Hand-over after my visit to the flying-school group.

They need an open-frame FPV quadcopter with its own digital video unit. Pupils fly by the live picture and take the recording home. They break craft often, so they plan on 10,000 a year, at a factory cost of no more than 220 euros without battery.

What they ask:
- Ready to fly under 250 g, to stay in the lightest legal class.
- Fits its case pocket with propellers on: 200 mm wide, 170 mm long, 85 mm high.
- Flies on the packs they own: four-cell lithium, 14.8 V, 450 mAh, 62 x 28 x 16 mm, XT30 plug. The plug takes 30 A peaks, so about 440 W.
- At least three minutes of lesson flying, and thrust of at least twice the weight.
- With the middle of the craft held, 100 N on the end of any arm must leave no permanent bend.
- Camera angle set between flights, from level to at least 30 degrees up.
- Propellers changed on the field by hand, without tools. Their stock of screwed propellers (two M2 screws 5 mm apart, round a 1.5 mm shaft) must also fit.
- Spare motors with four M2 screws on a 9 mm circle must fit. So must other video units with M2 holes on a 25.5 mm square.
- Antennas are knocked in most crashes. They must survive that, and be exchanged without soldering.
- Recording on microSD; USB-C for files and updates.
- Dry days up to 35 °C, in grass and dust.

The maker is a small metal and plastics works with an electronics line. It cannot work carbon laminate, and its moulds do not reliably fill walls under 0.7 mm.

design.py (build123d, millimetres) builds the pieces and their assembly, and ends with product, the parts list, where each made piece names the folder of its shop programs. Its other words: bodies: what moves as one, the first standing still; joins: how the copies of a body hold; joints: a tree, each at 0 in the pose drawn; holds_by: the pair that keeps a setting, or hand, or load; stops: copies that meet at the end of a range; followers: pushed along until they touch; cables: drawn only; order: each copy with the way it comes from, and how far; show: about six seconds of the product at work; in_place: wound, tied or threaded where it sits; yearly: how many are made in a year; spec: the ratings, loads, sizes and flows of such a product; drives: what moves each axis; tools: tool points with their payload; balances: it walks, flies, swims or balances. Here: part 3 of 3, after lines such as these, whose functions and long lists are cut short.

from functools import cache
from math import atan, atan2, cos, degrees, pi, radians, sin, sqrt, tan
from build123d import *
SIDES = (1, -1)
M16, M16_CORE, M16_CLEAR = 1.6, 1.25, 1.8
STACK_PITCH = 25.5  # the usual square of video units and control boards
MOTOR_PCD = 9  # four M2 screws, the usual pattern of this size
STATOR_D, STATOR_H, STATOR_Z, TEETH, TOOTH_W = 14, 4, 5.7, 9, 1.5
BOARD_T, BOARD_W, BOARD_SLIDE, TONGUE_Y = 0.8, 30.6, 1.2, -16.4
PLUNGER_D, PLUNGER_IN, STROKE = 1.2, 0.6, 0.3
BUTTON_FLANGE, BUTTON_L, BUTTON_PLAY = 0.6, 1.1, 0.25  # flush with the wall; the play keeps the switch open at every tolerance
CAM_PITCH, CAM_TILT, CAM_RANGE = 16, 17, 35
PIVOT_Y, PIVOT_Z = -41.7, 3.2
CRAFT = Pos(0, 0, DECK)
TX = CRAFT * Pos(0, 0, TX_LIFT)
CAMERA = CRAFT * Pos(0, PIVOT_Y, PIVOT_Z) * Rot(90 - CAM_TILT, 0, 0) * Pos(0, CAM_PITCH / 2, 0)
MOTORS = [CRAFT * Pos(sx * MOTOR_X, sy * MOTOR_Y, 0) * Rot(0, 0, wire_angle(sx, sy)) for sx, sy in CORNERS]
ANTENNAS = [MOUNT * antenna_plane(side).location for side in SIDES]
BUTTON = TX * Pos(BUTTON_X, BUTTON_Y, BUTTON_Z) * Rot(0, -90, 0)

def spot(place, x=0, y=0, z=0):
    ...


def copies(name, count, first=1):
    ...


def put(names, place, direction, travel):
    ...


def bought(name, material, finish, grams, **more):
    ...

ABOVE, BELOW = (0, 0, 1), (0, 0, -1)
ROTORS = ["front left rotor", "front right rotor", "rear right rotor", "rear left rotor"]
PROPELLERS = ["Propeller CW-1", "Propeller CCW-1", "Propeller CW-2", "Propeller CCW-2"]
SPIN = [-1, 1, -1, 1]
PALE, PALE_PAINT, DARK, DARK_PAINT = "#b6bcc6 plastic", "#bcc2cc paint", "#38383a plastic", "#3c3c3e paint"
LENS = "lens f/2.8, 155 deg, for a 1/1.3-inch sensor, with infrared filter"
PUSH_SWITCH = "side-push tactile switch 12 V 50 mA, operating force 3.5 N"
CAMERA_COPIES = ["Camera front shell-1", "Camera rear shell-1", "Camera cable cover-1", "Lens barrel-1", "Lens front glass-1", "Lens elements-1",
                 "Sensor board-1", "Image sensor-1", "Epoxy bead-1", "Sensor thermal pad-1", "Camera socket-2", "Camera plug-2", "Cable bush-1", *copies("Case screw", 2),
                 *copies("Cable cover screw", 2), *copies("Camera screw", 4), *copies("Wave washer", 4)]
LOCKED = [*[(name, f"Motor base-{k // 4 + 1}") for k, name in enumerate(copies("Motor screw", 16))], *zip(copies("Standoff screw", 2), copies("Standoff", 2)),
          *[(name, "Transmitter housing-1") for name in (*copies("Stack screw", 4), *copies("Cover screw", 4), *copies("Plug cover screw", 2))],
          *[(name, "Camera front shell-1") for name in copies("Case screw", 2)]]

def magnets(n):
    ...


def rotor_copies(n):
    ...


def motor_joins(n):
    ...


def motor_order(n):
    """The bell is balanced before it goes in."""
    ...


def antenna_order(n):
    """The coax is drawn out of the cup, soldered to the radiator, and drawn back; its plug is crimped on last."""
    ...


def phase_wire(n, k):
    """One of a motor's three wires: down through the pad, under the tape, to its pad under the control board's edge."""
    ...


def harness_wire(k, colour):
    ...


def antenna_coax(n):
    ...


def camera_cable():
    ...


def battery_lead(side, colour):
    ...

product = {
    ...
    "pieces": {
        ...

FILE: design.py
        "Plug cover spacer": bought("solder-on spacer 1.8 x 3 x 1.3", "brass C360", "tin", 0.05),
        "Board header": bought("board-to-board header, 20 pins, 0.5 mm pitch", "plastic", "black plastic", 0.05),
        "Board socket": bought("board-to-board socket, 20 pins, 0.5 mm pitch", "plastic", "black plastic", 0.05),
        "Video socket": bought("JST SH socket SM06B-SRSS, 6 pins, 1 mm pitch", "plastic", "#ecebe6 plastic", 0.12),
        "Contact pad": bought("surface-mount contact pad 1.1 x 1.2 x 0.1, gold plated", "brass C260", "gold", 0.001),
        "Card holder": bought("microSD card holder", "stainless steel 304", "stainless steel", 0.3),
        "Link switch": bought(PUSH_SWITCH, "plastic", "black plastic", 0.04),
        "Link switch plunger": bought(PUSH_SWITCH, "plastic", "white plastic", 0.01),
        "Lens barrel": bought(LENS, "aluminium 6061-T6", "black paint", 1.8),
        "Lens front glass": bought(LENS, "glass", "#2f4a30 plastic", 0.8),
        "Lens elements": bought(LENS, "glass", "clear", 0.6),
        "Image sensor": bought("CMOS image sensor 1/1.3 inch, 0.6 W", "glass", "#3a3560 plastic", 0.25),
        "Capacitor": bought("electrolytic capacitor 220 uF 25 V, low ESR, 6.3 x 11", "aluminium 1050-H14", "black plastic", 0.6),
        "Grommet": bought("silicone damping grommet, bore 3, for a 4 mm hole", "silicone", "#9aa0a8 plastic", 0.08),
        "Stack spacer": bought("aluminium spacer 2.1 x 3 x 6", "aluminium 6061-T6", "aluminium", 0.06),
        "Supply socket": bought("XT30PW connector, male, for boards, 15 A, 30 A peak", "PA6", "#8d929a plastic", 1.3),
        "Battery plug": bought("XT30 connector, female, 15 A, 30 A peak", "PA6", "#8d929a plastic", 0.9),
        "Battery": bought("lithium polymer battery 4S 14.8 V 450 mAh 95 C", "plastic", "#c3c8d2 plastic", 52),
        "Battery strap": bought("hook-and-loop battery strap 15 mm, rubberised", "fabric", PALE, 1.2, flexible=True),
        "Motor screw": {"bought": "ISO4762 M2x6"},
        "Standoff screw": {"bought": "ISO4762 M2x6"},
        "Camera screw": {"bought": "ISO4762 M2x5", "finish": "blackened steel"},
        "Wave washer": {"bought": "DIN137 M2", "finish": "blackened steel"},
        "Cover screw": {"bought": "ISO10642 M2x8", "finish": "#4c4c4e paint"},
        "Stack screw": {"bought": "ISO10642 M2x16"},
        "Stack washer": {"bought": "ISO7089 M2"},
        "Plug cover screw": bought("wafer-head screw M1.6x6, head 3 x 0.5, cross recess", "steel", "zinc steel", 0.11,
                                   threads=[{"male": True, "d": M16, "pitch": 0.35, "from": [0, 0, 0], "to": [0, 0, -6]}]),
        "Case screw": {"bought": "ISO4762 M1.6x8", "finish": "blackened steel"},
        "Cable cover screw": {"bought": "ISO4762 M1.6x3", "finish": "blackened steel"},
        "Cheek screw": {"bought": "TAPPING 2x8"},
    },
    "bodies": {"frame": ["Frame plate-1"], **{name: rotor_copies(n + 1) for n, name in enumerate(ROTORS)}, "camera": CAMERA_COPIES,
               "link button": ["Link button-1"], "plunger": ["Link switch plunger-1"]},
    "joins": [
        *[join for n in range(1, 5) for join in motor_joins(n)],
        *[[screw, piece, "glue"] for screw, piece in LOCKED],
        *[[name, "Frame plate-1", "glue"] for name in copies("Insulating washer", 4)],
        *[[name, "Video board-1", "solder"] for name in ("Video processor-1", "Radio chip-1", "Temperature sensor-1", "USB socket-1", "Shield can-1", *copies("Antenna socket", 2),
                                                         "Camera socket-1", "Antenna cover spacer-1", "Plug cover spacer-1", "Board header-1")],
        *[[name, "Power board-1", "solder"] for name in ("Shield can-2", "Converter chip-1", "Board socket-1", "Video socket-1", "Card holder-1",
                                                         "Link switch-1", *copies("Contact pad", 6))],
        *[[f"USB tongue-{n}", f"USB socket-{n}", "press"] for n in (1, 2)],  # one bought unit, whose shell is folded round its insert
        *[[f"{name} plug-{n}", f"{name} socket-{n}", "press"] for name in ("Antenna", "Camera") for n in (1, 2)],  # held by sprung contacts
        ["Lens front glass-1", "Lens barrel-1", "glue"], ["Lens barrel-1", "Camera front shell-1", "glue"],
        ["Large thermal pad-1", "Transmitter housing-1", "glue"], ["Radio thermal pad-1", "Transmitter housing-1", "glue"],
        ["Thermal pad-1", "Shield can-2", "glue"], ["Converter thermal pad-1", "Converter chip-1", "glue"], ["Sensor thermal pad-1", "Sensor board-1", "glue"],
        ["Image sensor-1", "Sensor board-1", "solder"], ["Camera socket-2", "Sensor board-1", "solder"],
        ["Sensor board-1", "Epoxy bead-1", "glue"], ["Epoxy bead-1", "Camera front shell-1", "glue"],
        *[join for n in (1, 2) for join in ([f"Antenna stem-{n}", "Antenna mount-1", "press"], [f"Antenna cup-{n}", f"Antenna stem-{n}", "glue"],
                                            [f"Radiator-{n}", f"Antenna cup-{n}", "glue"], [f"Antenna cap-{n}", f"Antenna cup-{n}", "weld"],
                                            ["Antenna mount-1", f"Standoff-{n}", "press"])],
        # The harness plug is drawn as one with its socket; only the socket is soldered, and the plug pulls off
        *[[name, "Control board-1", "solder"] for name in ("Capacitor-1", "Harness plug-1", "Supply socket-1", "USB socket-2", "Receiver aerial-1")],
        ["Battery plug-1", "Supply socket-1", "press"],  # its sprung contacts hold it, and a hand pulls it out
        *[[name, "Board guard-1", "glue"] for name in copies("Battery pad", 2)],
        ["Battery strap-1", "Battery-1", "tie"], ["Battery strap-1", "Battery shoe-1", "tie"], ["Battery strap-1", "Board guard-1", "tie"],  # drawn tight and closed by hook and loop
    ],
    "joints": [
        *[{"name": name, "type": "hinge", "on": "frame", "moves": name, "at": spot(m, z=STATOR_Z), "axis": [0, 0, 1]} for name, m in zip(ROTORS, MOTORS)],
        {"name": "camera tilt", "type": "hinge", "on": "frame", "moves": "camera", "at": spot(CRAFT, 0, PIVOT_Y, PIVOT_Z), "axis": [-1, 0, 0],
         "range": [-CAM_TILT, CAM_RANGE - CAM_TILT], "holds_by": ["Camera cheek-1", "Camera rear shell-1"]},  # set with the four screws slack, then clamped
        {"name": "link button", "type": "slide", "on": "frame", "moves": "link button", "at": spot(BUTTON), "axis": [1, 0, 0], "range": [0, BUTTON_PLAY + STROKE]},
        {"name": "link switch", "type": "slide", "on": "frame", "moves": "plunger", "at": spot(BUTTON), "axis": [1, 0, 0], "range": [0, STROKE]},
    ],
    "followers": [{"joint": "link switch", "between": ["Link switch plunger-1", "Link button-1"], "toward": -1}],
    "stops": [*[{"joint": "camera tilt", "at": end, "between": ["Camera screw-4", "Camera cheek-1"]} for end in (-CAM_TILT, CAM_RANGE - CAM_TILT)],
              {"joint": "link button", "at": 0, "between": ["Link button-1", "Transmitter housing-1"]},
              {"joint": "link button", "at": BUTTON_PLAY + STROKE, "between": ["Link button-1", "Link switch-1"]}],
    # 4600 rpm/V gives 0.0021 N m an ampere: 6 A rated in the propeller's wash, 10 A peak. Hovering takes 3 A.
    # The controller holds the four together to the plug's 30 A, which is 7.3 A each at 42,000 rpm; 10 A is for the pair that rolls or pitches the craft
    "drives": [{"joint": name, "by": [f"Stator-{n + 1}", magnets(n + 1)[0]], "rated": 0.012, "peak": 0.02, "speed": 252000, "brake": False}
               for n, name in enumerate(ROTORS)],
    "tools": [{"on": "Frame plate-1", "at": spot(CRAFT), "payload_kg": 0.036}],
    "balances": True,
    # Rails: battery 14.8 V, 30 A peak, by the XT30 pair, 30 A of fuse and a shunt to the control board, whose regulators give 9 V 1.5 A to the video unit
    # and 3.3 V to its own chips. The pack has no protection of its own and is charged off the craft; the flight controller measures its
    # current and voltage, and cuts the throttle back over 30 A and under 3.3 V a cell.
    # In the video unit the power board makes 3.3 V, 3 A from that (2.1 A are drawn), for card, video board and, by the camera cable, sensor board.
    # The video board makes 0.9 V 2.4 A, 1.2 V and 1.8 V from it; the sensor gets that 1.2 V by the cable, and 2.8 V and 1.8 V from its own board.
    # Motors: one three-phase bridge with its gate driver each on the control board, three wires each, 10 A peak; they brake electrically and are
    # sensed by their back-EMF. Inertial sensor, receiver with its wire aerial, USB-C socket and boot and bind keys sit on the control board.
    # The six-wire cable carries 9 V, ground, receive, transmit, signal ground and remote control.
    # While the motors stand, the video board's temperature sensor throttles processor and radio, and switches them off at 55 degrees;
    # the motors stay locked until the picture is back. In flight it only warns.
    # Camera: micro-coax cable to the video board. Antennas: one coax each. Stop: disarming or a lost link opens all bridges; the plug isolates all.
    "cables": [
        *[phase_wire(n, k) for n in range(4) for k in range(3)],
        *[harness_wire(k, colour) for k, colour in enumerate(("red", "black", "white", "grey", "brown", "yellow"))],
        antenna_coax(0), antenna_coax(1), camera_cable(), battery_lead(1, "red"), battery_lead(-1, "black"),
    ],
    "order": [
        *[step for n in range(1, 5) for step in motor_order(n)],
        {"group": "sensor", "steps": [{"put": ["Sensor board-1"]}, put(["Image sensor-1", "Epoxy bead-1"], CAMERA, ABOVE, 5),
                                      put(["Camera socket-2", "Sensor thermal pad-1"], CAMERA, BELOW, 5)]},
        {"group": "camera", "steps": [
            {"put": ["Camera front shell-1"]}, put(["Lens barrel-1", "Lens front glass-1", "Lens elements-1"], CAMERA, ABOVE, 16), put("@sensor", CAMERA, BELOW, 8),
            put("Camera rear shell-1", CAMERA, BELOW, 8), put(copies("Case screw", 2), CAMERA, BELOW, 12),
            put(["Camera plug-2", "Cable bush-1"], CAMERA, BELOW, 10),  # both are on the cable; the plug goes in through the rear shell's opening
            put("Camera cable cover-1", CAMERA, BELOW, 6), put(copies("Cable cover screw", 2), CAMERA, BELOW, 8)]},
        {"group": "video board", "steps": [
            {"put": ["Video board-1"]}, put(["Video processor-1", "Radio chip-1"], TX, BELOW, 5), put(["USB socket-1", "USB tongue-1"], TX, BELOW, 6),
            put(["Temperature sensor-1", "Shield can-1", "Board header-1", "Camera socket-1", *copies("Antenna socket", 2), "Antenna cover spacer-1", "Plug cover spacer-1"], TX, ABOVE, 5)]},
        {"group": "power board", "steps": [
            {"put": ["Power board-1"]}, put(["Board socket-1", "Link switch-1", "Link switch plunger-1"], TX, BELOW, 5), put("Converter chip-1", TX, ABOVE, 5),
            put("Converter thermal pad-1", TX, ABOVE, 5), put(["Shield can-2", "Video socket-1", "Card holder-1"], TX, ABOVE, 5),
            put([*copies("Contact pad", 6), "Thermal pad-1"], TX, ABOVE, 5)]},
        {"group": "open transmitter", "steps": [
            {"put": ["Transmitter housing-1"]}, put(["Large thermal pad-1", "Radio thermal pad-1"], TX, ABOVE, 12),
            {"put": ["@video board"], "path": [[-BOARD_SLIDE, 0, 0], [0, 0, 14]]}]},
        antenna_order(1), antenna_order(2),
        {"group": "control board", "steps": [
            {"put": ["Control board-1"]}, put(["Harness plug-1", "Receiver aerial-1"], CRAFT, ABOVE, 20), put(["USB socket-2", "USB tongue-2"], CRAFT, BELOW, 6),
            put(["Capacitor-1", "Supply socket-1"], CRAFT, BELOW, 6), put(copies("Grommet", 4), CRAFT, ABOVE, 6), put(copies("Stack spacer", 4), CRAFT, ABOVE, 8)]},
        {"put": ["Frame plate-1"]},
        *[step for n in range(1, 5) for step in (put(f"@motor {n}", CRAFT, ABOVE, 10), put(copies("Motor screw", 4, 4 * n - 3), CRAFT, BELOW, 10))],
        put(copies("Standoff", 2), CRAFT, ABOVE, 10), put(copies("Standoff screw", 2), CRAFT, BELOW, 10),
        put(["Camera cheek-1", "Right camera cheek-1"], CRAFT, ABOVE, 10), put(copies("Cheek screw", 4), CRAFT, BELOW, 10),
        # The motor wires are soldered to the control board before the guard covers it
        put(copies("Insulating washer", 4), CRAFT, ABOVE, 5), put("@open transmitter", CRAFT, ABOVE, 20), put("@control board", CRAFT, BELOW, 12),
        put(copies("Wire tape", 4), CRAFT, BELOW, 6), put(copies("Stack washer", 4), CRAFT, BELOW, 6), put("Board guard-1", CRAFT, BELOW, 12),
        put(copies("Stack screw", 4), CRAFT, BELOW, 20), put("@camera", CAMERA, ABOVE, 30),
        *[put([f"{name}-{k}" for k in pair], CRAFT, (side, 0, 0), 8) for side, pair in zip(SIDES, ((1, 4), (2, 3))) for name in ("Wave washer", "Camera screw")],
        # Each antenna goes through its sleeve plug first; the transmitter is shut only when all its leads are plugged in
        put("Antenna mount-1", CRAFT, ABOVE, 16), put("@antenna 1", ANTENNAS[0], ABOVE, 20), put("@antenna 2", ANTENNAS[1], ABOVE, 20),
        put([*copies("Antenna plug", 2), "Camera plug-1"], TX, ABOVE, 8), put(copies("Plug cover", 2), TX, ABOVE, 8),
        put(copies("Plug cover screw", 2), TX, ABOVE, 12), {"put": ["Link button-1"], "path": [[2, 0, 0], [0, 0, 8]]}, put("@power board", TX, ABOVE, 8),
        put("Harness sleeve-1", TX, (-1, 0, 0), 4), put("Transmitter cover-1", TX, ABOVE, 6), put(copies("Cover screw", 4), TX, ABOVE, 10),
        put(copies("Battery pad", 2), CRAFT, BELOW, 5), put("Battery-1", CRAFT, BELOW, 20), put("Battery shoe-1", CRAFT, BELOW, 8), {"put": ["Battery strap-1"], "in_place": "threaded"},
        put(PROPELLERS, CRAFT, ABOVE, 10), put("Battery plug-1", CRAFT, (0, 1, 0), 10),  # the plug last, so that no motor starts under a hand
    ],
    "show": [
        {"move": {"camera tilt": -CAM_TILT}, "seconds": 0.7}, {"move": {"camera tilt": CAM_RANGE - CAM_TILT}, "seconds": 1}, {"move": {"camera tilt": 0}, "seconds": 0.5},
        {"move": {name: 360 * turn for name, turn in zip(ROTORS, SPIN)}, "seconds": 1, "steady": True},
        {"move": {name: 2880 * turn for name, turn in zip(ROTORS, SPIN)}, "seconds": 3, "steady": True},
    ],
    "spec": {"grams": 211, "volts": 14.8, "watts": 440, "mates": [["Transmitter housing-1", f"holes {STACK_PITCH}"], ["Motor base-1", f"PCD {MOTOR_PCD}"]]},
}
